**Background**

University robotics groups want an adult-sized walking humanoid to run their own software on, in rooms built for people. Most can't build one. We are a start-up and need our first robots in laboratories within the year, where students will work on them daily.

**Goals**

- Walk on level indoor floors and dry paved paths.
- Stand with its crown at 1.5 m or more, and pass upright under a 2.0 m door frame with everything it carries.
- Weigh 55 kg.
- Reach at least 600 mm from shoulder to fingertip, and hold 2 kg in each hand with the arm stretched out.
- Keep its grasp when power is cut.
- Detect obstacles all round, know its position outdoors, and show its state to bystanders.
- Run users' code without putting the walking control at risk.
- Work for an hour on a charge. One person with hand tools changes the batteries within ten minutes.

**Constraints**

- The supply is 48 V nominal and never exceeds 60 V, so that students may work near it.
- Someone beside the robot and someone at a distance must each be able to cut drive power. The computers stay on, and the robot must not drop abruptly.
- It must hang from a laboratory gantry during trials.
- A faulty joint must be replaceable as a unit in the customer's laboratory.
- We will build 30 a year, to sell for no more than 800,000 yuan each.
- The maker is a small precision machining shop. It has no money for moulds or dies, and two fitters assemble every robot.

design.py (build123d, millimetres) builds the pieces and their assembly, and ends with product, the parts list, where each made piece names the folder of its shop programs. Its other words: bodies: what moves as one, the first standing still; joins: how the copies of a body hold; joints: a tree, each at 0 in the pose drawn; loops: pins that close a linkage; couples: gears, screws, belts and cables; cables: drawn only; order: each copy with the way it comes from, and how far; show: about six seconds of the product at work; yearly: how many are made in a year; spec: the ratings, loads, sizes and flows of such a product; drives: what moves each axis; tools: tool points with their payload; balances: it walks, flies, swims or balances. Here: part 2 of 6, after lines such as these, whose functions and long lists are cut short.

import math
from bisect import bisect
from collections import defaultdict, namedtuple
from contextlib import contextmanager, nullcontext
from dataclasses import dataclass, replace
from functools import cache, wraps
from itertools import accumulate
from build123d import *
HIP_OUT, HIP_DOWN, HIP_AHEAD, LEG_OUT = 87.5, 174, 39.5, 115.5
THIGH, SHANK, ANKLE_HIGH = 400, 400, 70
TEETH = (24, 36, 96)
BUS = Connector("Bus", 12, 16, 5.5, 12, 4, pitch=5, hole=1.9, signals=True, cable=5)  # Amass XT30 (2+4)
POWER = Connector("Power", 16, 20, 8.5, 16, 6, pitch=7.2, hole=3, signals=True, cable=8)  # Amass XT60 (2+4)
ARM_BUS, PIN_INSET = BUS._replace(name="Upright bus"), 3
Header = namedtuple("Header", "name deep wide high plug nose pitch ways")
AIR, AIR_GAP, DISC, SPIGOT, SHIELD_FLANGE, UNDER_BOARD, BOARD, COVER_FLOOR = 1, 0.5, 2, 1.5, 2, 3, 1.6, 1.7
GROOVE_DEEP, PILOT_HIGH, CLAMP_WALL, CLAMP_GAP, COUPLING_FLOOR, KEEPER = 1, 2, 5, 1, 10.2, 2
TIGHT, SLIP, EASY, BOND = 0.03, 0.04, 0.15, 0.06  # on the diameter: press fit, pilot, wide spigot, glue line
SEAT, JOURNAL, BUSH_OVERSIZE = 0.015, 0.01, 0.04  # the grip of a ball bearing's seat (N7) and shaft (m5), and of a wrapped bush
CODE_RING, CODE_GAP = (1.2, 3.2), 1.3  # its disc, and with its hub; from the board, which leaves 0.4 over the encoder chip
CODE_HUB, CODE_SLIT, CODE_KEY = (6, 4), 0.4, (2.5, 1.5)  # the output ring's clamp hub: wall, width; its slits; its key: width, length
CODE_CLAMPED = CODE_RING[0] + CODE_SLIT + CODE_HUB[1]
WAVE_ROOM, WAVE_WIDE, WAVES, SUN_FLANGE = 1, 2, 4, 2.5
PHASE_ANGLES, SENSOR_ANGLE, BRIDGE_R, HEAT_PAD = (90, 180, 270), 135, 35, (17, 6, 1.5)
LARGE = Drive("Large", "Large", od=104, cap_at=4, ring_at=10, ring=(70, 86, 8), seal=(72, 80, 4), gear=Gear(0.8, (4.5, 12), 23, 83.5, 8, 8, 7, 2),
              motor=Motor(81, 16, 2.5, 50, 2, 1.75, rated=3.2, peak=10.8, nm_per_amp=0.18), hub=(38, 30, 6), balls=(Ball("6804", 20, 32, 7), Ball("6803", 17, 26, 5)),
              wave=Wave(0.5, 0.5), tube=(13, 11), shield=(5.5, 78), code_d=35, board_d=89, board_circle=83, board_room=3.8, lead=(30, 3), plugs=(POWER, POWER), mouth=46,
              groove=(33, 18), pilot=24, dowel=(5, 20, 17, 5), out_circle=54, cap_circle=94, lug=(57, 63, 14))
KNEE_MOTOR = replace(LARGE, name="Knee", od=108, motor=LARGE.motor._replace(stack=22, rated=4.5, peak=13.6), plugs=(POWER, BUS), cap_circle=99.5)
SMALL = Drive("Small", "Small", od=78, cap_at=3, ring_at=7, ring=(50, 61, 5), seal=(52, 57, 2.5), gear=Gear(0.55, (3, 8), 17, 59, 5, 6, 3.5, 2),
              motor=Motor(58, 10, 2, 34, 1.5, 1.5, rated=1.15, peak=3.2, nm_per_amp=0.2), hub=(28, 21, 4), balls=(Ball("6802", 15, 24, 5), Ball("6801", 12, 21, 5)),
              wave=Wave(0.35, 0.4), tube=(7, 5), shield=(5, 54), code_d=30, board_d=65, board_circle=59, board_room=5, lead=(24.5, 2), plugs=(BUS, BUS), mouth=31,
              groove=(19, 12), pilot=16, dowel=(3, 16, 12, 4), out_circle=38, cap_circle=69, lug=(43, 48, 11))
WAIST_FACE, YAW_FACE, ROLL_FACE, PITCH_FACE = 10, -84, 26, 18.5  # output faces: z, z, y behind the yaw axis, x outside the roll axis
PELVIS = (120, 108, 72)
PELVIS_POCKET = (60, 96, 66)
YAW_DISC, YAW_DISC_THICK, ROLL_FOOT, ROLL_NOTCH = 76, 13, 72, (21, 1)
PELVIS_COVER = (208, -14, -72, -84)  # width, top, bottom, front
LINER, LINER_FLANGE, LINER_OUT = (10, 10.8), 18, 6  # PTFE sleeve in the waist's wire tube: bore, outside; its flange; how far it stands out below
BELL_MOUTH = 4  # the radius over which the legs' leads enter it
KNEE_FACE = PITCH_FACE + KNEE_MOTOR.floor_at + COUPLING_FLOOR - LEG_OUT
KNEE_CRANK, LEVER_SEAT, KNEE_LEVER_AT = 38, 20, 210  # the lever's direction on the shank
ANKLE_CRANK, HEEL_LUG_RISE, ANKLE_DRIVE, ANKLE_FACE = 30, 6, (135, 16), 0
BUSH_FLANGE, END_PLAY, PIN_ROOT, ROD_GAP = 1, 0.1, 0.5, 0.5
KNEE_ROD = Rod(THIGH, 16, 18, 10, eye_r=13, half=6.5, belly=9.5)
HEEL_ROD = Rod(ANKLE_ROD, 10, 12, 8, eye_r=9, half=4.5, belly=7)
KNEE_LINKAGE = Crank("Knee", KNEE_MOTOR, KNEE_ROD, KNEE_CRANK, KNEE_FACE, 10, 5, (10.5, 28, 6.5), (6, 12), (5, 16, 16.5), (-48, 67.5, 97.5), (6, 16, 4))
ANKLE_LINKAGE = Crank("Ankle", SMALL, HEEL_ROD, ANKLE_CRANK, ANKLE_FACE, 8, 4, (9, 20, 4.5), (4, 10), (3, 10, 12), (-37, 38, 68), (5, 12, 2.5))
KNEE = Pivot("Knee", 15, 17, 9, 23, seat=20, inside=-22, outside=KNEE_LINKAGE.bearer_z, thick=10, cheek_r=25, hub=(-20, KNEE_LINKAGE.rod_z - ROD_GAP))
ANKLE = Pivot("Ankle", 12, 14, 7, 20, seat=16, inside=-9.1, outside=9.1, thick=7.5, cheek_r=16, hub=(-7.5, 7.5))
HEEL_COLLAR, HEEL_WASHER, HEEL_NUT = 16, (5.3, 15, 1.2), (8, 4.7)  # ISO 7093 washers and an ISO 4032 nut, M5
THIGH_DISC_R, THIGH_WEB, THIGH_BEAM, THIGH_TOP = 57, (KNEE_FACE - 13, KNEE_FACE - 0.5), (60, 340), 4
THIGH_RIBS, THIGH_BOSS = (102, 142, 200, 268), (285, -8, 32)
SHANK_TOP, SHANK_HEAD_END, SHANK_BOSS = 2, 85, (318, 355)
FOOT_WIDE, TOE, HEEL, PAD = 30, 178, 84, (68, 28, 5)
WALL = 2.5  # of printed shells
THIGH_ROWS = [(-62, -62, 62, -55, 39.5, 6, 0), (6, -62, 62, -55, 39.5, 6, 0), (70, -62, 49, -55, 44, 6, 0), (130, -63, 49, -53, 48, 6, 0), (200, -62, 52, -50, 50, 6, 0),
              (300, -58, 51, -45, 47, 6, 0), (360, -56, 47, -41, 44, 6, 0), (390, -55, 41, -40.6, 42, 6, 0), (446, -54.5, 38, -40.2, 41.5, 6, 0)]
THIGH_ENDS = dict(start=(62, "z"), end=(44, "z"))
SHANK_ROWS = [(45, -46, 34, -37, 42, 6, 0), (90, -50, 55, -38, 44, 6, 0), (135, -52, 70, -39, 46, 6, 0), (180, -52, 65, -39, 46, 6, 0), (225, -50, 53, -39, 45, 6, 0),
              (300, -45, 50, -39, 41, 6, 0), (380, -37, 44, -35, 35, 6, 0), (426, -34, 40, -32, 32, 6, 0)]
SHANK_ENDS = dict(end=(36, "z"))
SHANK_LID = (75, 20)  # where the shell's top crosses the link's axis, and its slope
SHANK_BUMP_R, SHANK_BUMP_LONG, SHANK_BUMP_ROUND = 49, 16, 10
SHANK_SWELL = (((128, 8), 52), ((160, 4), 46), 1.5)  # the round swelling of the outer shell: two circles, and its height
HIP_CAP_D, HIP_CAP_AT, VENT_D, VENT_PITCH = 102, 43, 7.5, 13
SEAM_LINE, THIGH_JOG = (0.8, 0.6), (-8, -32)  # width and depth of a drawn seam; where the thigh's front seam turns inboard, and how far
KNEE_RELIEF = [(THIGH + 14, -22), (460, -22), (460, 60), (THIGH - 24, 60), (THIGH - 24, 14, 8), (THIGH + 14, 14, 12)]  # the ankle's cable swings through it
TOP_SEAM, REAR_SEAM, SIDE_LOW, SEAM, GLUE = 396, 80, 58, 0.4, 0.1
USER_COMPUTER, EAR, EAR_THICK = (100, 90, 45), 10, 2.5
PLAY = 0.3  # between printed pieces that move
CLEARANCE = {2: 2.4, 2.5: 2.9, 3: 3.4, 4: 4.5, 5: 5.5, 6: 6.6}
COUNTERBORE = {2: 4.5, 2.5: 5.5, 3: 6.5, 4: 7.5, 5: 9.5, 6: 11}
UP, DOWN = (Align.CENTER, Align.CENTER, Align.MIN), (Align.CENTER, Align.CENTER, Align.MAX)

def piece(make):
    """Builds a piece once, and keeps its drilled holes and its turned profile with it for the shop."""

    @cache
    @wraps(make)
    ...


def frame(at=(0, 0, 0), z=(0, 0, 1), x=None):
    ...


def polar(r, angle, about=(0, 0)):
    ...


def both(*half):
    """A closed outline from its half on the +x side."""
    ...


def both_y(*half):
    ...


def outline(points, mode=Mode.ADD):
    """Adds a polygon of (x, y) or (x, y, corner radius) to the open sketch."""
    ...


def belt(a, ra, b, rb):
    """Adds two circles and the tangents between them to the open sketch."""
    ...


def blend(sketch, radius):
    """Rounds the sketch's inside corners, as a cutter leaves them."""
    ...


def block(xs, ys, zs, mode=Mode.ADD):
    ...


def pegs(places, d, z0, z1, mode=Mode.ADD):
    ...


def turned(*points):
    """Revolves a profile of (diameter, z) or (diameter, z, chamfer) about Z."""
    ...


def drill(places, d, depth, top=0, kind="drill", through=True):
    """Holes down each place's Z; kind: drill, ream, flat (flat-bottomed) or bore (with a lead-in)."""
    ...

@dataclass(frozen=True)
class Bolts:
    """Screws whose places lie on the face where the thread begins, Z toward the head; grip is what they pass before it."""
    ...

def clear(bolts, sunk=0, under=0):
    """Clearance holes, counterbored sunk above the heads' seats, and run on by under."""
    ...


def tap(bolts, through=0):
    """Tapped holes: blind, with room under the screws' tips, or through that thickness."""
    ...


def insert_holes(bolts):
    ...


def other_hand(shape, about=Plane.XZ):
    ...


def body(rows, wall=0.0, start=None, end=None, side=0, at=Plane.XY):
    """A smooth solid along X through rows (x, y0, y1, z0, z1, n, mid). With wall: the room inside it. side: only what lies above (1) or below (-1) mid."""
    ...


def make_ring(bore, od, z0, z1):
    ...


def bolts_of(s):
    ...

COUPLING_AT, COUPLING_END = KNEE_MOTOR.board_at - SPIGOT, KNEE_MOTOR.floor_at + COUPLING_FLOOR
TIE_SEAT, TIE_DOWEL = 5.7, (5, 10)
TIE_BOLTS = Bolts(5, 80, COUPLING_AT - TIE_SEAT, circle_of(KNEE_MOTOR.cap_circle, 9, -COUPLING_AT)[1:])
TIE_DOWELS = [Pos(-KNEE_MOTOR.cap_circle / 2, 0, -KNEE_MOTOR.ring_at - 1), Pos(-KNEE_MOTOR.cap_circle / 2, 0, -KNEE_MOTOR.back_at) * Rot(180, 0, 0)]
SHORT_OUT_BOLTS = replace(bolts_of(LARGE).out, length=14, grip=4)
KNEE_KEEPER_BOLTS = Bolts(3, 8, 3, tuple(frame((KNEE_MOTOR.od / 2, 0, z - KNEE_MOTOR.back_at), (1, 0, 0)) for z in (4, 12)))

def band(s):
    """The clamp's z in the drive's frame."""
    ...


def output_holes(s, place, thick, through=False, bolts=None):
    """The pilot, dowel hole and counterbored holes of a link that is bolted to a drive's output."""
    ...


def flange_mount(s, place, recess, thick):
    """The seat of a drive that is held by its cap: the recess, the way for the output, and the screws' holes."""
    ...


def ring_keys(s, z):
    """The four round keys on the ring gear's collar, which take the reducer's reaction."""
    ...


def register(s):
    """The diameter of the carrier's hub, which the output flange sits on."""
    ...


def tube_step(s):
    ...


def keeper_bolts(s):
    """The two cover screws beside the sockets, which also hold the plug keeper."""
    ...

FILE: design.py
@piece
def make_plug_keeper(s):
    """It shuts both plugs in, so that a cable's pull and bending go into the drive's case and not into the board."""
    board, high, back = -s.board_at - BOARD, s.plugs[0].high + 0.2, s.mouth + s.plugs[0].plug + 0.2
    roof, half = board - high - KEEPER * (s is not KNEE_MOTOR), s.notch + KEEPER  # the knee's goes on from the front, and is open behind
    with BuildPart() as keeper:
        with BuildSketch(Plane.XY.offset(board + KEEPER)):
            outline(both_y((s.mouth - 4, half, 1), (back + 3, half, 3)))
            Circle(s.od / 2 + 0.2, mode=Mode.SUBTRACT)
        extrude(amount=roof - board - KEEPER)
        if s is KNEE_MOTOR:
            foot = KNEE_KEEPER_BOLTS.places[1].position.Z + 4
            block((s.od / 2, s.od / 2 + KNEE_KEEPER_BOLTS.grip), (-6, 6), (board, foot))
            clear(KNEE_KEEPER_BOLTS)
        else:
            ears = keeper_bolts(s)
            x, y = tuple(ears.places[0].position)[:2]
            with BuildSketch(Plane.XY.offset(-s.cover_at)):
                for k in (1, -1):
                    belt((x, k * y), 3.6, (back - 8, k * (half - 1)), 3)
                Circle(s.bore / 2 - 1.2, mode=Mode.SUBTRACT)
            extrude(amount=-KEEPER)
            clear(replace(ears, grip=KEEPER).moved(Pos(0, 0, s.back_at - s.cover_at)), sunk=8)
        for kind, place in s.sockets:
            y = -place.position.Y
            rear = s.mouth + kind.plug + 0.2
            block((0, rear), (y - kind.wide / 2 - 0.3, y + kind.wide / 2 + 0.3), (board - high, board + (0.2 if s is KNEE_MOTOR else KEEPER)), Mode.SUBTRACT)
            open_to = -1 if s is KNEE_MOTOR else 1
            with BuildSketch(Plane.YZ.offset(rear)):
                with Locations((y, board - kind.high / 2 + open_to * 5)):
                    SlotCenterToCenter(10, kind.cable + 0.3, rotation=90)
            extrude(amount=10, mode=Mode.SUBTRACT)
    return keeper.part


@piece
def make_clamp(s):
    b, top = bolts_of(s), s.lug[2] + bolts_of(s).lug.size
    with BuildPart() as clamp:
        with BuildSketch(Plane.XY.offset(band(s)[0])) as bow:
            Circle(s.seat_r + CLAMP_WALL)
            outline(both_y((-top, s.lug[1]), (top, s.lug[1], 1.5)))
            blend(bow, 4.5)  # the lugs meet the bow in a cutter's radius
            Circle(s.seat_r, mode=Mode.SUBTRACT)
            outline(both_y((CLAMP_GAP / 2, s.od), (-s.od, s.od)), Mode.SUBTRACT)
        extrude(amount=band(s)[1] - band(s)[0])
        clear(b.lug, sunk=b.lug.size + 5)
        clear(b.key, under=0.2)
    return clamp.part


def power_pins(kind):
    """Plus and minus of a right-angle socket, from its mouth."""
    middle = -2.5 * kind.signals
    return [(PIN_INSET - kind.deep, middle + k * kind.pitch / 2) for k in (1, -1)]


def pin_holes(kind, place):
    with Locations(*(place * Pos(*pin) for pin in power_pins(kind))):
        Circle(kind.hole / 2, mode=Mode.SUBTRACT)


def lead_hole(s):
    return s.lead[1] + 0.2


@piece
def make_driver_board(s):
    with BuildPart() as board:
        with BuildSketch():
            Circle(s.board_d / 2)
            Circle(s.tube[0] / 2 + 0.75, mode=Mode.SUBTRACT)
            with PolarLocations(s.board_circle / 2, 3, 60):
                Circle(1.6, mode=Mode.SUBTRACT)
            with Locations(*(polar(s.lead[0], angle) for angle in PHASE_ANGLES)):
                Circle(lead_hole(s) / 2, mode=Mode.SUBTRACT)
            for kind, place in s.sockets:
                pin_holes(kind, place)
        extrude(amount=BOARD)
    return board.part


@piece
def make_heat_pad():
    with BuildPart() as pad:
        Box(*HEAT_PAD, align=UP)
    return pad.part


# Windings, magnets, planets and teeth of the bought motor and reducer are drawn as plain rings, the gears at their pitch circles
@piece
def make_stator(s):
    d, bore, z0, z1, turns = s.motor.stator, s.motor.bore, -s.stack_at, -s.stack_end, s.motor.turns
    with BuildPart() as stator:
        turned((bore, z0), (bore + 5, z0), (bore + 5, z0 + turns, 1), (d - 3, z0 + turns, 1), (d - 3, z0), (d, z0),
               (d, z1), (d - 3, z1), (d - 3, z1 - turns, 1), (bore + 5, z1 - turns, 1), (bore + 5, z1), (bore, z1))
    return stator.part


@piece
def make_rotor(s):
    magnets, face, back = s.motor.stator + 2 * AIR_GAP, -s.disc_at, -s.disc_at - DISC
    with BuildPart() as rotor:
        turned((s.disc_d, face), (s.rotor_d, face), (s.rotor_d, -s.stack_end), (magnets, -s.stack_end), (magnets, -s.stack_at), (s.disc_d - 1, -s.stack_at), (s.disc_d - 1, back), (s.disc_d, back))
    return rotor.part


def pitch_d(s, teeth):
    return s.gear.module * teeth


@piece
def make_reducer_ring(s):
    face, collar, teeth = -s.gear_at, -s.gear_at - s.gear.collar, pitch_d(s, TEETH[2])
    relief = sum(s.ring[:2]) / 2 + 1.5
    with BuildPart() as ring:
        turned((relief, face), (s.ring[1] - SLIP, face), (s.ring[1] - SLIP, collar), (s.gear.body, collar), (s.gear.body, -s.gear_end, 0.4), (teeth, -s.gear_end),
               (teeth, face - s.gear.plate), (relief, face - s.gear.plate))
        with BuildSketch(Plane.XY.offset(face - 0.3)):
            with Locations(*ring_keys(s, 0)):
                Circle((s.gear.key - SLIP) / 2)
            Circle(s.gear.body / 2, mode=Mode.SUBTRACT)
        extrude(amount=0.6 - s.gear.collar)
    return ring.part


@piece
def make_reducer_carrier(s):
    """The output carrier, with the planets of both stages and the second sun behind it."""
    hub, rim, planets, sun, bore = register(s) - SLIP, s.ring[0] + 4, pitch_d(s, TEETH[2]) - 0.6, pitch_d(s, TEETH[0]) + 0.6, s.tube[0] + 1
    face, plate, back = s.gear.recess - s.gear_at, -s.gear_at - s.gear.plate, 0.5 - s.gear_end
    first_stage = back + s.gear.faces[0] + 0.3
    with BuildPart() as carrier:
        turned((bore, face), (hub, face, 0.3), (hub, -s.gear_at), (rim, -s.gear_at), (rim, plate + 0.3), (rim - 4, plate + 0.3), (rim - 4, plate - 0.5), (planets, plate - 0.5), (planets, back),
               (sun, back), (sun, first_stage), (bore, first_stage))
        pegs(bolts_of(s).carrier.places, bolts_of(s).carrier.size, -carrier_thread(s), 0, Mode.SUBTRACT)
        pegs([Pos(s.dowel[2], 0)], s.dowel[0] + SLIP, face - 4.5, face, Mode.SUBTRACT)
    return carrier.part


def carrier_thread(s):
    return s.gear.recess + s.gear.plate - 0.5


@piece
def make_reducer_sun(s):
    teeth, bore, back = pitch_d(s, TEETH[0]), s.tube[0] + 1, -s.disc_at - DISC
    nose = 0.5 + s.gear.faces[0] - s.gear_end
    with BuildPart() as sun:
        turned((bore, nose), (teeth, nose, 0.4), (teeth, back + SUN_FLANGE), (s.hub[0] - SLIP, back + SUN_FLANGE), (s.hub[0] - SLIP, back, 0.3), (bore, back))
        clear(bolts_of(s).sun)
    return sun.part


def make_roller_inner(s):
    return make_ring(s.ring[0], sum(s.ring[:2]) / 2 - 0.2, -s.gear_at, -s.ring_at)


def make_roller_outer(s):
    return make_ring(sum(s.ring[:2]) / 2 + 0.2, s.ring[1], -s.gear_at, -s.ring_at)


@piece
def make_seal(s):
    z0, z1, lip = 0.5 - s.ring_at, 0.5 - s.ring_at + s.seal[2], s.seal[0] - 0.4
    with BuildPart() as seal:
        turned((s.seal[1], z1), (s.seal[1], z0), (s.seal[1] - 2, z0), (s.seal[1] - 2, z1 - 1), (s.seal[0] + 2, z1 - 1), (s.seal[0] + 1.6, z0), (lip, z0), (lip, z0 + 0.6), (s.seal[0] + 0.8, z1))
    return seal.part


# The two code rings lie on either side of the board. Their poles are 1.5 or 1.28 mm wide, so that a ring's field dies to a thousandth before it reaches the other's chip.
@piece
def make_rotor_magnet(s):
    bore, face = s.balls[1].bore + BOND, CODE_GAP - s.board_at
    disc, hub = (face + long for long in CODE_RING)
    with BuildPart() as ring:
        turned((bore, face), (s.code_d, face), (s.code_d, disc), (bore + 2.5, disc), (bore + 2.5, hub), (bore, hub))
    return ring.part


def code_bolt(s):
    """It draws the slit of the output ring's hub shut."""
    return Bolts(2, 8, 3.5, (frame((CODE_SLIT / 2, tube_step(s) / 2 + 2.4, CODE_HUB[1] / 2 - s.code_at - CODE_CLAMPED), (-1, 0, 0)),))


@piece
def make_output_magnet(s):
    """One screw frees it from the wire tube; its key and the tube's shoulder bring it back to its zero and its gap."""
    bore, face, bolt = tube_step(s), -s.code_at, code_bolt(s)
    hub, disc, end = bore + 2 * CODE_HUB[0], face - CODE_RING[0], face - CODE_CLAMPED
    with BuildPart() as ring:
        turned((bore, face), (s.code_d, face), (s.code_d, disc), (hub, disc), (hub, end), (bore, end))
        block((-hub, hub), (1, hub), (disc, disc - CODE_SLIT), Mode.SUBTRACT)
        block((-CODE_SLIT / 2, CODE_SLIT / 2), (1, hub), (disc, end), Mode.SUBTRACT)
        block((-hub, CODE_SLIT / 2 - bolt.grip), (bolt.places[0].position.Y - 2, hub), (disc, end), Mode.SUBTRACT)
        block(((SLIP - CODE_KEY[0]) / 2, (CODE_KEY[0] - SLIP) / 2), (-bore / 2 - 1, -s.tube[1] / 2), (end, end + CODE_KEY[1]))
        clear(bolt)
        pegs(bolt.places, bolt.size, -hub / 2, 0, Mode.SUBTRACT)
    return ring.part


def plug_nose(kind):
    with BuildSketch(Plane.YZ, mode=Mode.PRIVATE) as nose:
        outline(both((kind.wide / 2 - 1, 1), (kind.wide / 2 - 1, kind.high - 2), (kind.wide / 2 - 2, kind.high - 1)))
    return nose.sketch


@piece
def make_socket(kind):
    """Its mouth is at the origin and looks along +X; it stands on z = 0."""
    with BuildPart() as socket:
        block((-kind.deep, 0), (-kind.wide / 2, kind.wide / 2), (0, kind.high))
        extrude(plug_nose(kind), amount=-kind.nose, mode=Mode.SUBTRACT)
    return socket.part


@piece
def make_plug(kind):
    with BuildPart() as plug:
        block((0, kind.plug), (-kind.wide / 2, kind.wide / 2), (0, kind.high))
        fillet(plug.edges().filter_by(Axis.X), 1.5)
        extrude(plug_nose(kind), amount=-kind.nose)
        if isinstance(kind, Header):
            block((3, 5), (-1, 1), (kind.high, kind.high + 1))
            block((-4, kind.plug - 1), (-1.7, 1.7), (kind.high + 1, kind.high + 2.2))  # the latch, without its hook
    return plug.part


CLIP_BOLT = Bolts(3, 6, KEEPER, (Pos(),))


def clip_eye(d):
    return Vector(-d / 2 - 5, 0, d / 2 + 1)


@piece
def make_cable_clip(d):
    """A P-clip for a cable that runs along Y; its screw is at the origin."""
    x, _, z = clip_eye(d)
    with BuildPart() as clip:
        with BuildSketch(Plane.XZ):
            outline([(x, 0), (3.5, 0), (3.5, KEEPER), (x, KEEPER)])
            with Locations((x, z)):
                Circle(z)
                Circle(d / 2 + 0.05, mode=Mode.SUBTRACT)
        extrude(amount=3.5, both=True)
        clear(CLIP_BOLT)
    return clip.part


# ================================================================ Pelvis and hips
WAIST_DRIVE = frame((0, 0, WAIST_FACE), (0, 0, -1))
YAW_DRIVES = [frame((s * HIP_OUT, 0, YAW_FACE), (0, 0, -1), (s, 0, 0)) for s in (1, -1)]
YAW_OUTPUT = frame((0, 0, YAW_FACE + HIP_DOWN), (0, 0, -1), (0, -1, 0))  # in the yaw bracket
ROLL_DRIVE = frame((0, ROLL_FACE, 0), (0, -1, 0), (0, 0, -1))  # in the yaw bracket
ROLL_OUTPUT = frame((-ROLL_FACE - HIP_AHEAD, 0, -PITCH_FACE), (1, 0, 0), (0, 0, 1))  # in the roll cradle, whose frame is the pitch drive's
PELVIS_BAND = YAW_FACE + LARGE.groove[0]
PELVIS_COVER_BOLTS = Bolts(3, 20, 14, tuple(frame((x, -LARGE.lug[1], PELVIS_BAND), (0, -1, 0)) for x in (-66, 0, 66)))
IMU_AT, IMU = frame((0, -PELVIS[1] / 2, -29), (0, -1, 0)), (36, 18, 12)
JUNCTION, JUNCTION_Z = (36, 22, 28), -58
JUNCTION_AT = frame((0, -PELVIS_POCKET[1] / 2, JUNCTION_Z), (0, 1, 0))
IMU_SUPPLY = (22, 9, 11)  # the inertial unit's converter, which stands on the junction
IMU_SUPPLY_AT = Pos(0, (IMU_SUPPLY[1] - PELVIS_POCKET[1]) / 2 + 2, JUNCTION_Z + JUNCTION[1] / 2 + GLUE)
LEG_SOCKET = frame((9 - POWER.high / 2, (JUNCTION[2] - PELVIS_POCKET[1]) / 2, JUNCTION_Z - JUNCTION[1] / 2), (1, 0, 0), (0, 0, -1))  # the left leg's, under the junction
PELVIS_CLIP = frame((21, LARGE.lug[1], PELVIS_BAND), (0, 1, 0))
JUNCTION_BOLTS = Bolts(3, 12, (PELVIS[1] - PELVIS_POCKET[1]) / 2, tuple(JUNCTION_AT * Pos(x, 7) * Rot(180, 0, 0) for x in (-15, 15)))


def ear_bolts(wide, length=8):
    return Bolts(3, length, EAR_THICK, tuple(Pos(s * (wide + EAR) / 2, 0) for s in (1, -1)))


@piece
def make_pelvis():
    s = LARGE
    with BuildPart() as pelvis:
        with BuildSketch():
            RectangleRounded(*PELVIS[:2], 3)
            with Locations((HIP_OUT, 0), (-HIP_OUT, 0)):
                Circle(s.od / 2 + 1, mode=Mode.SUBTRACT)
        extrude(amount=-PELVIS[2])
        with BuildSketch(Plane.XY.offset(YAW_FACE - band(s)[1])):
            Rectangle(2 * HIP_OUT - CLAMP_GAP, 2 * s.lug[1])
            with Locations((HIP_OUT, 0), (-HIP_OUT, 0)):
                Circle(s.seat_r, mode=Mode.SUBTRACT)
        extrude(amount=band(s)[1] - band(s)[0])
        Cylinder(s.seal[0] / 2 - 2, WAIST_FACE, align=UP)
        with BuildSketch(Plane.XY.offset(-PELVIS[2])):
            RectangleRounded(*PELVIS_POCKET[:2], 11)
        extrude(amount=PELVIS_POCKET[2], mode=Mode.SUBTRACT)
        drill([Pos(i * 42, j * 43.5, -PELVIS[2]) * Rot(180, 0, 0) for i in (1, -1) for j in (1, -1)], 14, 60, through=False)  # they lighten the corners
        output_holes(s, WAIST_DRIVE, WAIST_FACE + PELVIS[2] - PELVIS_POCKET[2], through=True)
        for place in YAW_DRIVES:
            tap(bolts_of(s).lug.moved(place))
        tap(PELVIS_COVER_BOLTS)
        tap(ear_bolts(IMU[0]).moved(IMU_AT), through=9)
        clear(JUNCTION_BOLTS)
        for k in (1, -1):
            tap(CLIP_BOLT.moved(Pos((k - 1) * PELVIS_CLIP.position.X, 0) * PELVIS_CLIP))
        drill([IMU_AT], 5, JUNCTION_BOLTS.grip)
    return pelvis.part


LINER_WALL = (LINER[1] - LINER[0]) / 2
GUIDE_BOLTS = replace(keeper_bolts(LARGE), places=bolts_of(LARGE).cover.places[1::3])


@piece
def make_waist_liner():
    """It hangs from the waist drive's rear cover, and stands still with the leads while the wire tube turns round it."""
    (bore, od), seat, end = LINER, -LARGE.length, PILOT_HIGH + LINER_OUT
    with BuildPart() as liner:
        turned((bore, end), (od, end), (od, seat), (LINER_FLANGE, seat), (LINER_FLANGE, seat - LINER_WALL), (bore, seat - LINER_WALL))
    return liner.part


@piece
def make_waist_cable_guide():
    """A bell mouth on a bridge, which two of the rear cover's screws hold down on the liner's flange."""
    s, ear = LARGE, GUIDE_BOLTS.places[0].position.Y
    top = -s.length - LINER_WALL - BELL_MOUTH - 0.6
    with BuildPart() as guide:
        with BuildSketch(Plane.XY.offset(-s.cover_at)):
            Circle(LINER_FLANGE / 2 + 3)
            RectangleRounded(13, 2 * ear + 7.2, 3)
        extrude(amount=top + s.cover_at)
        pegs([Pos()], s.bore - 2.4, -s.cover_at, -s.cover_at - 1.8, Mode.SUBTRACT)
        pegs([Pos()], s.code_d + 13, -s.cover_at, -s.length, Mode.SUBTRACT)
        pegs([Pos()], LINER_FLANGE + 2 * PLAY, -s.length, -s.length - LINER_WALL, Mode.SUBTRACT)
        pegs([Pos()], LINER[0], -s.length, top, Mode.SUBTRACT)
        fillet(guide.faces().sort_by(Axis.Z)[0].inner_wires()[0].edges(), BELL_MOUTH)
        with BuildSketch(Plane.XY.offset(-s.cover_at - KEEPER)):
            with Locations((0, ear + 5), (0, -ear - 5)):
                SlotCenterToCenter(10, COUNTERBORE[GUIDE_BOLTS.size], rotation=90)
        extrude(amount=top + s.cover_at, mode=Mode.SUBTRACT)
        clear(replace(GUIDE_BOLTS, grip=KEEPER).moved(Pos(0, 0, s.back_at - s.cover_at)))
    return guide.part


@piece
def make_imu_supply():
    with BuildPart() as module:
        Box(*IMU_SUPPLY, align=UP)
    return module.part


@piece
def make_pelvis_cover():
    wide, top, low, front = PELVIS_COVER
    back = -LARGE.lug[1] - 1
    with BuildPart() as cover:
        for inset, mode in ((0, Mode.ADD), (WALL, Mode.SUBTRACT)):
            with BuildSketch(Plane.YZ):
                outline([(back + inset, top - inset), (front + inset + 3, top - inset - 3, 15 - inset), (front + inset, low + inset + 20, 40), (front + inset + 4, low + inset, 7 - inset), (back + inset, low + inset)])
            bar = extrude(amount=wide / 2, both=True, mode=Mode.PRIVATE)
            with BuildSketch(Plane.XZ):
                outline(both((wide / 2 - 14 - inset, top + 1), (wide / 2 - inset, top - 18, 12 - inset), (wide / 2 - inset, low - 1)))
            add(bar & extrude(amount=-front + 1, mode=Mode.PRIVATE), mode=mode)
        pegs(PELVIS_COVER_BOLTS.places, 11, 0, back - front - 1)
        clear(PELVIS_COVER_BOLTS, sunk=10)
        with BuildSketch(Plane.XZ.offset(-front + 1)):
            with GridLocations(160, 1, 2, 1), Locations((0, PELVIS_BAND - 7)):
                SlotOverall(13, 3)
            with GridLocations(PELVIS_COVER_BOLTS.places[-1].position.X, 1, 3, 1), Locations((0, PELVIS_BAND - 13)):
                Circle(1.5)
        extrude(amount=-9, mode=Mode.SUBTRACT)
    return cover.part


@piece
def make_yaw_bracket():
    s, top = LARGE, YAW_OUTPUT.position.Z
    front, back = (ROLL_FACE - z for z in reversed(band(s)))
    with BuildPart() as bracket:
        with BuildSketch(Plane.XY.offset(top)):
            Circle(YAW_DISC / 2)
            outline(both((YAW_DISC / 2, 0), (YAW_DISC / 2, back)))
        extrude(amount=-YAW_DISC_THICK)
        block((-YAW_DISC / 2, YAW_DISC / 2), (front - 12, back), (s.od / 2 + 6, top))
        with BuildSketch(Plane.XZ.offset(-back)):
            outline(both((s.lug[1], CLAMP_GAP / 2), (s.lug[1], 20, 10), (YAW_DISC / 2, s.od / 2 + 2, 12), (YAW_DISC / 2, top)))
            Circle(s.seat_r, mode=Mode.SUBTRACT)
        extrude(amount=back - front)
        output_holes(s, YAW_OUTPUT, YAW_DISC_THICK, through=True)
        tap(bolts_of(s).lug.moved(ROLL_DRIVE))
    return bracket.part


def cradle(s, foot, output, far, room):
    """A half ring for the drive s, on a square foot that is bolted to the output of a drive of its size."""
    x, y, z = output.position
    with BuildSketch(Plane.XY.offset(z - foot / 2), mode=Mode.PRIVATE) as saddle:
        outline([(x, y - foot / 2), (far, y - foot / 2), (far, y + foot / 2), (x, y + foot / 2)])
        Circle(s.od / 2 + room, mode=Mode.SUBTRACT)
    extrude(saddle.sketch, amount=foot)
    with BuildSketch(Plane.XY.offset(band(s)[0]), mode=Mode.PRIVATE) as ring:
        half = [[(-CLAMP_GAP / 2, k * s.lug[1]), (-s.lug[2] - 10, k * s.lug[1], 12), (x, y + k * foot / 2)] for k in (1, -1)]
        outline(half[0] + half[1][::-1])
        Circle(s.seat_r, mode=Mode.SUBTRACT)
    extrude(ring.sketch, amount=band(s)[1] - band(s)[0])
    output_holes(s, output, far - x + 10)
    tap(bolts_of(s).lug)


@piece
def make_roll_cradle():
    with BuildPart() as part:
        cradle(LARGE, ROLL_FOOT, ROLL_OUTPUT, -44, 3)
        for k in (1, -1):  # the knee drive's plugs swing through here
            block((-ROLL_FOOT, 0), (k * ROLL_NOTCH[0], k * ROLL_FOOT), (ROLL_NOTCH[1], ROLL_FOOT), Mode.SUBTRACT)
    return part.part


# ================================================================ Legs
KNEE_DRIVE = Pos(0, 0, KNEE_FACE)
ANKLE_DRIVE_AT = Pos(*ANKLE_DRIVE, ANKLE_FACE)
KNEE_CHEEK_ROWS = (THIGH_BOSS[0] + 10, THIGH_BEAM[1] - 10)
KNEE_CHEEK_BOLTS = Bolts(6, 16, 4, tuple(Pos(x, y, KNEE.outside) for x in KNEE_CHEEK_ROWS for y in (THIGH_BOSS[1] + 9, THIGH_BOSS[2] - 9)))
ANKLE_CHEEK_BOLTS = Bolts(5, 12, 2.5, tuple(Pos(x, 0, ANKLE.outside) for x in (SHANK_BOSS[0] + 8, SHANK_BOSS[1] - 8)))
CHEEK_DOWELS = {KNEE: [Pos(x, (THIGH_BOSS[1] + THIGH_BOSS[2]) / 2, KNEE.outside) for x in KNEE_CHEEK_ROWS],
                ANKLE: [Pos(sum(SHANK_BOSS) / 2, y, ANKLE.outside) for y in (-9, 9)]}
CHEEK_DOWEL = (5, 10)
THIGH_BOTTOM, SHANK_BOTTOM, SHANK_LOW = KNEE.inside - KNEE.thick, KNEE.hub[0], ANKLE.inside - ANKLE.thick
THIGH_SHELL_BOLTS = Bolts(3, 50, 44, tuple(Pos(x, y, THIGH_TOP) * Rot(180, 0, 0) for x, y in ((THIGH_RIBS[0], 22), (THIGH_RIBS[2], 2), (THIGH_RIBS[2], 24), (THIGH_RIBS[3], 14))))
SHANK_SHELL_BOLTS = Bolts(3, 50, 44, tuple(Pos(x, y, SHANK_BOTTOM) for x, y in ((94, -18), (240, -2), (300, 0))))
LEVER = polar(KNEE_CRANK, KNEE_LEVER_AT)
LEVER_BOLTS = Bolts(5, 16, KNEE_LINKAGE.cheek - 0.2, tuple(Pos(x, y, KNEE_LINKAGE.cheek_z) for x, y in ((40, -12), (74, 0))), "ISO10642")
LEVER_DOWEL = Pos(74, -22, KNEE_LINKAGE.cheek_z)
THIGH_CLIPS = [Pos(x, y, THIGH_BOTTOM) * Rot(180, 0, 90) for x, y in ((THIGH_RIBS[1], -22), (THIGH_BOSS[0], -18))]
SHANK_CLIP = Pos(180, -20, SHANK_BOTTOM) * Rot(180, 0, -90)
HIP_CAP_BOLTS = Bolts(3, 8, 2.8, tuple(Pos(0, y, HIP_CAP_AT) for y in (-20, 20)), "ISO10642")


def cheek_face(pivot, at, side):
    """On the pivot's axis at the inner face of the outer (1) or inner (-1) cheek, looking at the hub."""
    return Pos(at, 0, pivot.outside if side > 0 else pivot.inside) * Rot(180 * (side > 0), 0, 0)


def bush_seat(pivot, at, side):
    drill([cheek_face(pivot, at, side)], pivot.od, pivot.thick, kind="bore")


def thigh_edges(x):
    """Front and back of the thigh's beam."""
    k = (x - THIGH_BEAM[0]) / (THIGH_BEAM[1] - THIGH_BEAM[0])
    return -46 + 14 * k, 38 - 6 * k


def bearer_bolts(c):
    """From the drive's axis, as are the two dowels between the long post's screws."""
    return Bolts(*c.post_screw, tuple(Pos(x, 0, c.bearer_z) for x in c.posts))


def bearer_dowels(c):
    return [Pos(c.posts[1] + (c.posts[2] - c.posts[1]) * k / 3, 0, c.bearer_z) for k in (1, 2)]


def bearer_posts(c, at, foot):
    with BuildSketch(Plane.XY.offset(foot), mode=Mode.PRIVATE) as posts:
        with Locations(at * Pos(c.posts[0], 0)):
            Circle(c.post_wide / 2)
        with Locations(at * Pos(sum(c.posts[1:]) / 2, 0)):
            SlotCenterToCenter(c.posts[2] - c.posts[1], c.post_wide)
    extrude(posts.sketch, amount=c.bearer_z - foot)
    tap(bearer_bolts(c).moved(at))
    drill([at * p for p in bearer_dowels(c)], CHEEK_DOWEL[0], CHEEK_DOWEL[1] / 2, kind="ream", through=False)


def cap_seat():
    """The thigh frame is the knee drive's bearing cap: it sits on the housing, clamps the crossed roller and holds the seal."""
    s, under = KNEE_MOTOR, Pos(0, 0, THIGH_WEB[0]) * Rot(180, 0, 0)
    recess = KNEE_FACE - s.ring_at - 1 - THIGH_WEB[0]
    for d, top, deep in ((s.od + EASY, 0, recess), (s.ring[1] + SLIP, recess, 1), (s.seal[1], recess + 1, s.seal[2] + 0.5)):
        drill([under], d, deep, -top, "bore", False)
    pegs([Pos()], s.seal[0] + 2, *THIGH_WEB, Mode.SUBTRACT)
    clear(replace(TIE_BOLTS, grip=s.ring_at + 1 - TIE_SEAT).moved(KNEE_DRIVE * Pos(0, 0, COUPLING_AT - s.ring_at - 1)), sunk=TIE_SEAT + THIGH_WEB[1] - KNEE_FACE)
    drill([KNEE_DRIVE * TIE_DOWELS[0] * Rot(180, 0, 0)], TIE_DOWEL[0] + 0.1, TIE_DOWEL[1] / 2 + 0.5, through=False)


@piece
def make_left_thigh_frame():
    (x0, x1), rib, wall = THIGH_BEAM, 9, 4
    beam = [(x0, thigh_edges(x0)[0]), (x1, thigh_edges(x1)[0]), (x1, thigh_edges(x1)[1]), (x0, thigh_edges(x0)[1])]
    with BuildPart() as thigh:
        with BuildSketch(Plane.XY.offset(THIGH_BOTTOM)):
            outline(beam)
        extrude(amount=THIGH_TOP - THIGH_BOTTOM)
        with BuildSketch(Plane.XY.offset(THIGH_WEB[0])) as web:
            Circle(THIGH_DISC_R)
            outline([(0, thigh_edges(0)[0]), beam[0], beam[3], (0, thigh_edges(0)[1])])
            blend(web, 12)
        extrude(amount=THIGH_WEB[1] - THIGH_WEB[0])
        with BuildSketch(Plane.XY.offset(THIGH_BOTTOM)):
            outline([beam[1], (THIGH, -KNEE.cheek_r), (THIGH, KNEE.cheek_r), beam[2]])
            with Locations((THIGH, 0)):
                Circle(KNEE.cheek_r)
        extrude(amount=KNEE.inside - THIGH_BOTTOM)
        with BuildSketch(Plane.XY.offset(THIGH_TOP)):
            outline([(THIGH_BOSS[0], THIGH_BOSS[1], 5), (x1, THIGH_BOSS[1]), (x1, THIGH_BOSS[2]), (THIGH_BOSS[0], THIGH_BOSS[2], 5)])
        extrude(amount=KNEE.outside - THIGH_TOP)
        with BuildSketch(Plane.XY.offset(THIGH_TOP)):
            for a, b in zip(THIGH_RIBS, THIGH_RIBS[1:]):
                a, b = a + rib / 2, b - rib / 2
                outline([(a, thigh_edges(a)[0] + wall, 9), (b, thigh_edges(b)[0] + wall, 9), (b, thigh_edges(b)[1] - wall, 9), (a, thigh_edges(a)[1] - wall, 9)])
        extrude(amount=THIGH_BOTTOM + 3 - THIGH_TOP, mode=Mode.SUBTRACT)
        with BuildSketch(Plane.XY.offset(THIGH_BOTTOM)):
            for a, b in ((x0 + wall, THIGH_RIBS[0] - rib / 2), (THIGH_BOSS[0] + rib / 2, x1 - 2 * wall)):
                outline([(a, thigh_edges(a)[0] + wall, 11), (b, thigh_edges(b)[0] + wall, 11), (b, thigh_edges(b)[1] - wall, 11), (a, thigh_edges(a)[1] - wall, 11)])
        extrude(amount=THIGH_TOP - 12 - THIGH_BOTTOM, mode=Mode.SUBTRACT)
        bearer_posts(KNEE_LINKAGE, Pos(), THIGH_WEB[1])
        cap_seat()
        bush_seat(KNEE, THIGH, -1)
        tap(KNEE_CHEEK_BOLTS)
        drill(CHEEK_DOWELS[KNEE], CHEEK_DOWEL[0], CHEEK_DOWEL[1] / 2, kind="ream", through=False)
        drill([p * Rot(180, 0, 0) for p in THIGH_SHELL_BOLTS.places], CLEARANCE[3], THIGH_TOP - THIGH_BOTTOM)
        for place in THIGH_CLIPS:
            tap(CLIP_BOLT.moved(place))
    return thigh.part


@piece
def make_right_thigh_frame():
    return other_hand(make_left_thigh_frame())


def cheek(pivot, at, x0, y0, y1, bolts):
    with BuildSketch(Plane.XY.offset(pivot.outside), mode=Mode.PRIVATE) as plate:
        outline([(x0, y0, 5), (at - pivot.cheek_r - 22, y0, 20), (at - 5, 2 - pivot.cheek_r), (at - 5, pivot.cheek_r - 2), (at - pivot.cheek_r - 22, y1, 20), (x0, y1, 5)])
        with Locations((at, 0)):
            Circle(pivot.cheek_r)
        blend(plate, 8)
    extrude(plate.sketch, amount=pivot.thick)
    bush_seat(pivot, at, 1)
    clear(bolts, sunk=pivot.thick - bolts.grip)
    drill([p * Rot(180, 0, 0) for p in CHEEK_DOWELS[pivot]], CHEEK_DOWEL[0], pivot.thick, kind="ream")


@piece
def make_left_knee_cheek():
    with BuildPart() as part:
        cheek(KNEE, THIGH, *THIGH_BOSS, KNEE_CHEEK_BOLTS)
    return part.part


@piece
def make_right_knee_cheek():
    return other_hand(make_left_knee_cheek())


@piece
def make_ankle_cheek():
    with BuildPart() as part:
        cheek(ANKLE, SHANK, SHANK_BOSS[0], -15, 15, ANKLE_CHEEK_BOLTS)
    return part.part


KNEE_HUB_R = 24
_shin = Edge.make_line(polar(KNEE_HUB_R, -97), (SHANK_HEAD_END, -34))
SHIN = [tuple(_shin @ share)[:2] for share in (0, 0.31, 1)]


@piece
def make_left_shank_frame():
    hub_r, step = KNEE_HUB_R, 308
    with BuildPart() as shank:
        with BuildSketch(Plane.XY.offset(SHANK_BOTTOM)) as head:
            belt((0, 0), hub_r, LEVER, KNEE_ROD.eye_r)
            outline([SHIN[0], SHIN[2], (SHANK_HEAD_END, hub_r), (0, hub_r)])
            fillet(head.vertices().sort_by_distance((0, -hub_r, 0))[0], 20)  # where the lever meets the shin
        extrude(amount=KNEE.hub[1] - SHANK_BOTTOM)
        with BuildSketch(Plane.XY.offset(KNEE.hub[1])):
            outline([SHIN[1], SHIN[2], (SHANK_HEAD_END, 12), (hub_r, 0, 6)])
        extrude(amount=KNEE_LINKAGE.cheek_z - KNEE.hub[1])
        with BuildSketch(Plane.XY.offset(SHANK_BOTTOM)) as beam:
            outline([(SHANK_HEAD_END - 10, -30), (SHANK_HEAD_END, -34), (180, -34, 60), (step, -15), (step, 15), (160, 30), (SHANK_HEAD_END - 10, hub_r)])
            with Locations(ANKLE_DRIVE):
                Circle(SMALL.od / 2 + 5)
            blend(beam, 9)
        extrude(amount=SHANK_TOP - SHANK_BOTTOM)
        block((step, SHANK_BOSS[1]), (-15, 15), (SHANK_LOW, SHANK_TOP))
        block(SHANK_BOSS, (-15, 15), (SHANK_TOP, ANKLE.outside))
        with BuildSketch(Plane.XY.offset(SHANK_LOW)):
            belt((SHANK_BOSS[1], 0), 15, (SHANK, 0), ANKLE.cheek_r)
        extrude(amount=ANKLE.inside - SHANK_LOW)
        with BuildSketch(Plane.XY.offset(SHANK_BOTTOM)):
            outline([(186, -28, 7), (234, -21, 7), (234, 18, 7), (186, 23, 7)])
            outline([(246, -19.5, 7), (294, -12.5, 7), (294, 12, 7), (246, 17, 7)])
            outline([(30, -22, 7), (76, -27, 7), (76, 19, 7), (30, 19, 7)])
        extrude(amount=SHANK_TOP - 3 - SHANK_BOTTOM, mode=Mode.SUBTRACT)
        cap = ANKLE_FACE - SMALL.cap_at
        flange_mount(SMALL, ANKLE_DRIVE_AT, cap - SHANK_BOTTOM, SHANK_TOP - cap)
        drill([Pos(0, 0, SHANK_BOTTOM) * Rot(180, 0, 0)], KNEE.seat, KNEE.hub[1] - SHANK_BOTTOM, kind="bore")
        drill([Pos(*LEVER, KNEE.hub[1])], KNEE_ROD.pin - 1, KNEE.hub[1] - SHANK_BOTTOM, kind="ream")
        tap(LEVER_BOLTS)
        drill([LEVER_DOWEL], CHEEK_DOWEL[0], CHEEK_DOWEL[1] / 2 + 0.5, kind="ream", through=False)
        bearer_posts(ANKLE_LINKAGE, Pos(*ANKLE_DRIVE), SHANK_TOP)
        tap(CLIP_BOLT.moved(SHANK_CLIP))
        bush_seat(ANKLE, SHANK, -1)
        tap(ANKLE_CHEEK_BOLTS)
        drill(CHEEK_DOWELS[ANKLE], CHEEK_DOWEL[0], CHEEK_DOWEL[1] / 2, kind="ream", through=False)
        drill([p * Rot(180, 0, 0) for p in SHANK_SHELL_BOLTS.places], CLEARANCE[3], SHANK_TOP - SHANK_BOTTOM)
    return shank.part


@piece
def make_right_shank_frame():
    return other_hand(make_left_shank_frame())


@piece
def make_left_lever_cheek():
    """It holds the outer end of the knee rod's pin, and sits on the knee pin."""
    c = KNEE_LINKAGE
    with BuildPart() as part:
        with BuildSketch(Plane.XY.offset(c.cheek_z)) as plate:
            belt((0, 0), KNEE_HUB_R - 2, LEVER, KNEE_ROD.eye_r)
            outline([polar(KNEE_HUB_R - 3, -90), (*SHIN[2], 2), (SHANK_HEAD_END, 12, 2), (0, 12)])
            blend(plate, 8)
        extrude(amount=c.cheek)
        drill([Pos(0, 0, c.cheek_z) * Rot(180, 0, 0)], KNEE.seat + TIGHT + SLIP, c.cheek, kind="bore")
        drill([Pos(*LEVER, c.top)], KNEE_ROD.pin - 1, c.cheek, kind="ream")
        drill([LEVER_DOWEL * Pos(0, 0, c.cheek)], CHEEK_DOWEL[0], c.cheek, kind="ream")
        clear(LEVER_BOLTS)
    return part.part


@piece
def make_right_lever_cheek():
    return other_hand(make_left_lever_cheek())


def pivot_of(c):
    """The pivot whose bush the crank's journal runs in."""
    return KNEE if c is KNEE_LINKAGE else ANKLE


def crank_bolts(c):
    return SHORT_OUT_BOLTS if c is KNEE_LINKAGE else bolts_of(SMALL).out


def crank_cheek_bolt(c):
    return Bolts(*c.screw[:2], c.cheek - 0.2, (Pos(-c.screw[2], 0, c.cheek_z - c.face),), "ISO10642")


def pin_seat(c):
    """The thickness of the crank's arm, which clears the frame."""
    return c.web if c is KNEE_LINKAGE else c.face + c.web - SHANK_TOP - 0.5


@piece
def make_crank(c):
    """It stands on the drive's output, with its pin toward +X."""
    hub_r, top, (middle, tail, tail_r) = c.drive.seal[0] / 2 - 1, c.cheek_z - c.face, c.bridge
    with BuildPart() as crank:
        Cylinder(hub_r, c.web, align=UP)
        with BuildSketch(Plane.XY.offset(c.web)):
            belt((0, 0), hub_r, (c.arm, 0), c.rod.eye_r)
        extrude(amount=-pin_seat(c))
        with BuildSketch(Plane.XY.offset(c.web)):
            belt((0, 0), middle, (-tail, 0), tail_r)
        extrude(amount=top - c.web)
        output_holes(c.drive, Pos(), c.web, bolts=crank_bolts(c))
        drill([Pos(c.arm, 0, c.web)], c.rod.pin - 1, c.web, kind="ream")
        drill([Pos(0, 0, top)], pivot_of(c).bore + 1, top, kind="ream")
        drill([Pos(-tail, 0, top)], c.dowel[0], c.dowel[1] - c.cheek + 0.5, kind="ream", through=False)
        tap(crank_cheek_bolt(c))
    return crank.part


@piece
def make_crank_cheek(c):
    z, (_, tail, tail_r), middle = c.cheek_z - c.face, c.bridge, pivot_of(c).bore + 1
    with BuildPart() as plate:
        with BuildSketch(Plane.XY.offset(z)):
            belt((0, 0), middle, (-tail, 0), tail_r)
            belt((0, 0), middle, (c.arm, 0), c.rod.eye_r)
        extrude(amount=c.cheek)
        drill([Pos(0, 0, z) * Rot(180, 0, 0)], pivot_of(c).bore + SLIP / 2, c.cheek, kind="bore")
        drill([Pos(c.arm, 0, z + c.cheek)], c.rod.pin - 1, c.cheek, kind="ream")
        drill([Pos(-tail, 0, z + c.cheek)], c.dowel[0], c.cheek, kind="ream")
        clear(crank_cheek_bolt(c))
    return plate.part


@piece
def make_crank_journal(c):
    """The cheek lies over its shoulder."""
    pivot, foot, shoulder = pivot_of(c), PILOT_HIGH + 1, c.cheek_z - c.face
    seat, end = pivot.bore + 1 + TIGHT, c.top - c.face + END_PLAY + pivot.long
    with BuildPart() as pin:
        turned((0, foot), (seat, foot, 0.5), (seat, shoulder), (pivot.bore, shoulder), (pivot.bore, end, 0.5), (0, end))
    return pin.part


@piece
def make_bearer(c):
    pivot, bolts = pivot_of(c), bearer_bolts(c)
    with BuildPart() as bearer:
        with BuildSketch(Plane.XY.offset(c.bearer_z)):
            for x in (c.posts[0], c.posts[2]):
                belt((0, 0), pivot.flange / 2 + 2, (x, 0), c.post_wide / 2)
        extrude(amount=pivot.thick)
        drill([bearer_face(c)], pivot.od, pivot.thick, kind="bore")
        clear(bolts, sunk=pivot.thick - bolts.grip)
        drill([p * Rot(180, 0, 0) for p in bearer_dowels(c)], CHEEK_DOWEL[0], pivot.thick, kind="ream")
    return bearer.part


def bearer_face(c):
    return Pos(0, 0, c.bearer_z) * Rot(180, 0, 0)


@piece
def make_rod(rod):
    with BuildPart() as part:
        with BuildSketch() as bone:
            outline(both_y((0, rod.half), (rod.long / 3, rod.belly), (rod.long * 2 / 3, rod.belly), (rod.long, rod.half)))
            with Locations((0, 0), (rod.long, 0)):
                Circle(rod.eye_r)
            blend(bone, 20)
        extrude(amount=rod.wide)
        drill([Pos(x, 0, rod.wide) for x in (0, rod.long)], rod.bush, rod.wide, kind="bore")
    return part.part


@piece
def make_rod_pin(c, seat):
    """One end is pressed so deep into the crank or lever, and the other slips into its cheek. The rod's underside is at z = 0."""
    end, low, high = c.rod.pin - 1, -ROD_GAP, c.rod.wide + ROD_GAP
    with BuildPart() as pin:
        turned((0, high + c.cheek - 0.2), (end - SLIP / 2, high + c.cheek - 0.2, 0.5), (end - SLIP / 2, high), (c.rod.pin, high), (c.rod.pin, low),
               (end + TIGHT, low), (end + TIGHT, low - seat + 0.2, 0.5), (0, low - seat + 0.2))
    return pin.part

HEEL_PIN_ENDS = (ANKLE.hub[0] - ANKLE_LINKAGE.rod_z, HEEL_ROD.wide + 0.3)  # z of its two washers' faces, from the rod's underside
HEEL_BOLT = Bolts(5, 35, HEEL_PIN_ENDS[1] - HEEL_PIN_ENDS[0] + 2 * HEEL_WASHER[2], (Pos(0, 0, HEEL_PIN_ENDS[0] - HEEL_WASHER[2]),), "ISO7380")


@piece
def make_heel_pin():
    """A screw through it draws its collar against the heel, and holds the washer that keeps the rod on."""
    pin, bore, lug, (low, high) = HEEL_ROD.pin, CLEARANCE[HEEL_BOLT.size], ANKLE.hub[1] - ANKLE_LINKAGE.rod_z, HEEL_PIN_ENDS
    with BuildPart() as part:
        turned((bore, high), (pin, high, 0.3), (pin, -END_PLAY), (HEEL_COLLAR, -END_PLAY), (HEEL_COLLAR, lug), (pin + TIGHT, lug), (pin + TIGHT, low + 0.5, 0.5), (bore, low + 0.5))
    return part.part


@piece
def make_nut():
    with BuildPart() as nut:
        with BuildSketch():
            RegularPolygon(HEEL_NUT[0] / 2, 6, major_radius=False)
            Circle(HEEL_BOLT.size / 2, mode=Mode.SUBTRACT)
        extrude(amount=HEEL_NUT[1])
    return nut.part


# The bushes are steel with a PTFE lining, and are drawn as one metal
@piece
def make_rod_bush(rod):
    bore, od = rod.pin + SLIP, rod.bush + BUSH_OVERSIZE
    with BuildPart() as bush:
        turned((bore, 0, PIN_ROOT), (od, 0), (od, rod.wide), (bore, rod.wide, PIN_ROOT))
    return bush.part


@piece
def make_pivot_bush(pivot):
    bore, od, end = pivot.bore + SLIP, pivot.od + BUSH_OVERSIZE, BUSH_FLANGE - pivot.long
    with BuildPart() as bush:
        turned((bore, BUSH_FLANGE, 1), (pivot.flange, BUSH_FLANGE), (pivot.flange, 0), (od, 0), (od, end), (bore, end))
    return bush.part


@piece
def make_pivot_pin(pivot):
    seat, collar, journal = pivot.seat + TIGHT, pivot.seat + 3, pivot.long + END_PLAY
    z0, z1 = pivot.inside + BUSH_FLANGE + END_PLAY, pivot.outside - BUSH_FLANGE - END_PLAY
    with BuildPart() as pin:
        turned((0, z0 - journal), (pivot.bore, z0 - journal, 0.5), (pivot.bore, z0, PIN_ROOT), (collar, z0), (collar, pivot.hub[0]), (seat, pivot.hub[0]),
               (seat, z1, 0.4), (pivot.bore, z1, PIN_ROOT), (pivot.bore, z1 + journal, 0.5), (0, z1 + journal))
    return pin.part


HEEL_LUG = polar(ANKLE_CRANK, 90 + HEEL_LUG_RISE)
SOLE = ANKLE_HIGH - PAD[2]
PADS_AT = (-TOE + 3 + PAD[0] / 2, HEEL - 3 - PAD[0] / 2)
INSTEP_HOLES = [(31, -48, 0), (39, -78, 0), *((x, y, z) for x, y in ((44, -112), (46.5, -132)) for z in (-8, 8))]
PAD_BOLTS = Bolts(3, 8, 2, tuple(Pos(x, 0) for x in (-20, 20)), "ISO7380")


def pad_place(y):
    return frame((SOLE, y, 0), (1, 0, 0), (0, 1, 0))


@piece
def make_foot():
    with BuildPart() as foot:
        with BuildSketch() as blade:
            outline([(SOLE, -TOE, 2), (SOLE, -TOE + PAD[0] + 6, 30), (52, -52, 60), (52, -14, 20), (SOLE, HEEL - PAD[0] - 6, 6), (SOLE, HEEL, 2), (56, HEEL, 4),
                     (36, 52, 60), (24, 22, 20), (26, -26, 30), (41, -78, 80), (48, -130, 100), (50, -TOE, 8)])
        extrude(amount=FOOT_WIDE / 2, both=True)
        with BuildSketch() as web:
            add(blade.sketch)
            belt((0, 0), 14, HEEL_LUG, HEEL_ROD.eye_r)
            outline([(0, -14), (30, -27), (32, 34), (HEEL_LUG[0], HEEL_LUG[1] + 4)])
            blend(web, 6)  # the ankle lug meets the blade in a cutter's radius
        extrude(amount=ANKLE.hub[1], both=True)
        drill([Pos(0, 0, ANKLE.hub[0]) * Rot(180, 0, 0)], ANKLE.seat, 2 * ANKLE.hub[1], kind="bore")
        drill([Pos(*HEEL_LUG, ANKLE.hub[1])], HEEL_ROD.pin, 2 * ANKLE.hub[1], kind="ream")
        for y in PADS_AT:
            tap(PAD_BOLTS.moved(pad_place(y)))
        drill([frame((x, y, z), (-1, 0, 0)) for x, y, z in INSTEP_HOLES], 3, 6, through=False)
    return foot.part


@piece
def make_sole_pad():
    with BuildPart() as pad:
        with BuildSketch():
            RectangleRounded(*PAD[:2], 4)
        extrude(amount=PAD[2])
        clear(PAD_BOLTS, sunk=PAD[2] - PAD_BOLTS.grip)
    return pad.part


def vent_field(xs, ys, keep=lambda x, y: True):
    """Places of a staggered field of holes."""
    rows = range(int((xs[1] - xs[0]) / (VENT_PITCH * 0.87)) + 1)
    spots = [(xs[0] + VENT_PITCH * 0.87 * i, ys[0] + VENT_PITCH * (j + i % 2 / 2)) for i in rows for j in range(int((ys[1] - ys[0]) / VENT_PITCH) + 1)]
    return [Pos(x, y) for x, y in spots if y <= ys[1] and keep(x, y)]


def away_from(bolts):
    return lambda x, y: all(math.dist((x, y), tuple(p.position)[:2]) > 10 for p in bolts.places)


def knee_opening():
    with BuildSketch(Plane.XY.offset(KNEE.hub[0] - 5), mode=Mode.PRIVATE) as gap:
        outline([(396, -70), (396, -20), (380, 0), (300, 25), (300, 70), (460, 70), (460, -70)])
    extrude(gap.sketch, amount=10 - 2 * KNEE.hub[0], mode=Mode.SUBTRACT)


def shell_bosses(bolts, skin, z0, z1):
    with BuildPart(mode=Mode.PRIVATE) as bosses:
        pegs([Pos(p.position.X, p.position.Y) for p in bolts.places], 10, z0, z1)
    add(bosses.part & skin)


# The thigh shells are longer than the printer's chamber, and are built along its diagonal.
NESTED = frame((0, 0, 0), (0.75, -0.75, 0), (0.55, 0.55, 0.63))


@cache
def thigh_shell(side):
    half = lambda wall: body(THIGH_ROWS, wall, side=side, **THIGH_ENDS)
    with BuildPart() as shell:
        add(half(0))
        if side > 0:
            pegs([Pos()], HIP_CAP_D, 20, HIP_CAP_AT)
        add(half(WALL), mode=Mode.SUBTRACT)
        knee_opening()
        if side > 0:
            shell_bosses(THIGH_SHELL_BOLTS, half(WALL / 2), THIGH_TOP, 60)
            insert_holes(THIGH_SHELL_BOLTS)
            pegs(HIP_CAP_BOLTS.places, 9, -9, 0)
            insert_holes(HIP_CAP_BOLTS)
        else:
            shell_bosses(THIGH_SHELL_BOLTS, half(WALL / 2), -60, THIGH_BOTTOM)
            clear(THIGH_SHELL_BOLTS, sunk=20)
            pegs([Pos()], KNEE_MOTOR.od + 2, -70, -20, Mode.SUBTRACT)
            block((45, 84), (-16, 16), (-70, -20), Mode.SUBTRACT)
            with BuildSketch(Plane.XY.offset(THIGH_BOTTOM - BUS.cable - 1)):
                outline(KNEE_RELIEF)
            extrude(amount=20, mode=Mode.SUBTRACT)
            free = away_from(THIGH_SHELL_BOLTS)
            upper = vent_field((72, 165), (-45, 34), lambda x, y: free(x, y) and (x > 90 or abs(y) > 22))
            pegs(upper + vent_field((292, 420), (-42, 32), lambda x, y: free(x, y) and (x < 385 or -38 < y < (20 if x < 400 else -15))), VENT_D, -70, -24, Mode.SUBTRACT)
            with BuildSketch(Plane.XZ.offset(50)):
                (x, z), half = THIGH_JOG, SEAM_LINE[0] / 2
                outline([(x + 10, 1), (x - half, -9), (x - half, z + 4), (x + 6, z - half), (x + 6, z + half), (x + half, z + 4.4), (x + half, -9.4), (x + 11, 1)])
            extrude(amount=20, mode=Mode.SUBTRACT)
    return shell.part


def nested(shape):
    with BuildPart() as shell:
        add(shape.moved(NESTED))
    return shell.part


@piece
def make_left_outer_thigh_shell():
    return nested(thigh_shell(1))


@piece
def make_right_outer_thigh_shell():
    return nested(mirror(thigh_shell(1), Plane.XZ))


@piece
def make_left_inner_thigh_shell():
    return nested(thigh_shell(-1))


@piece
def make_right_inner_thigh_shell():
    return nested(mirror(thigh_shell(-1), Plane.XZ))


@piece
def make_hip_cap():
    with BuildPart() as cap:
        turned((0, 0), (HIP_CAP_D, 0), (HIP_CAP_D, 3.5, 2), (HIP_CAP_D - 16, 3.5), (HIP_CAP_D - 22, 2), (HIP_CAP_D - 36, 2), (HIP_CAP_D - 40, 3), (0, 3))
        clear(HIP_CAP_BOLTS.moved(Pos(0, 0, -HIP_CAP_AT)))
    return cap.part


def shank_skin(side, wall):
    lid = Plane((SHANK_LID[0] + wall, 0, 0), z_dir=(*polar(1, -SHANK_LID[1]), 0))
    return body(SHANK_ROWS, wall, side=side, **SHANK_ENDS).split(lid, Keep.TOP)


def shank_bump(wall):
    with BuildPart(mode=Mode.PRIVATE) as bump:
        with BuildSketch(Plane.XY.offset(ANKLE_FACE - SMALL.length - KEEPER - 0.5 - WALL + wall)):
            with Locations((ANKLE_DRIVE[0] + SHANK_BUMP_LONG / 2, ANKLE_DRIVE[1] - 1)):
                SlotCenterToCenter(SHANK_BUMP_LONG, 2 * (SHANK_BUMP_R - wall))
        extrude(amount=45 + wall)
        fillet(bump.edges().group_by(Axis.Z)[0], SHANK_BUMP_ROUND - wall)
    return bump.part


def shank_swell():
    (a, ra), (b, rb), high = SHANK_SWELL
    with BuildSketch(Plane.XY.offset(20), mode=Mode.PRIVATE) as patch:
        belt(a, ra, b, rb)
    return shank_skin(1, 0).moved(Pos(0, 0, high)) & extrude(patch.sketch, amount=40, mode=Mode.PRIVATE)
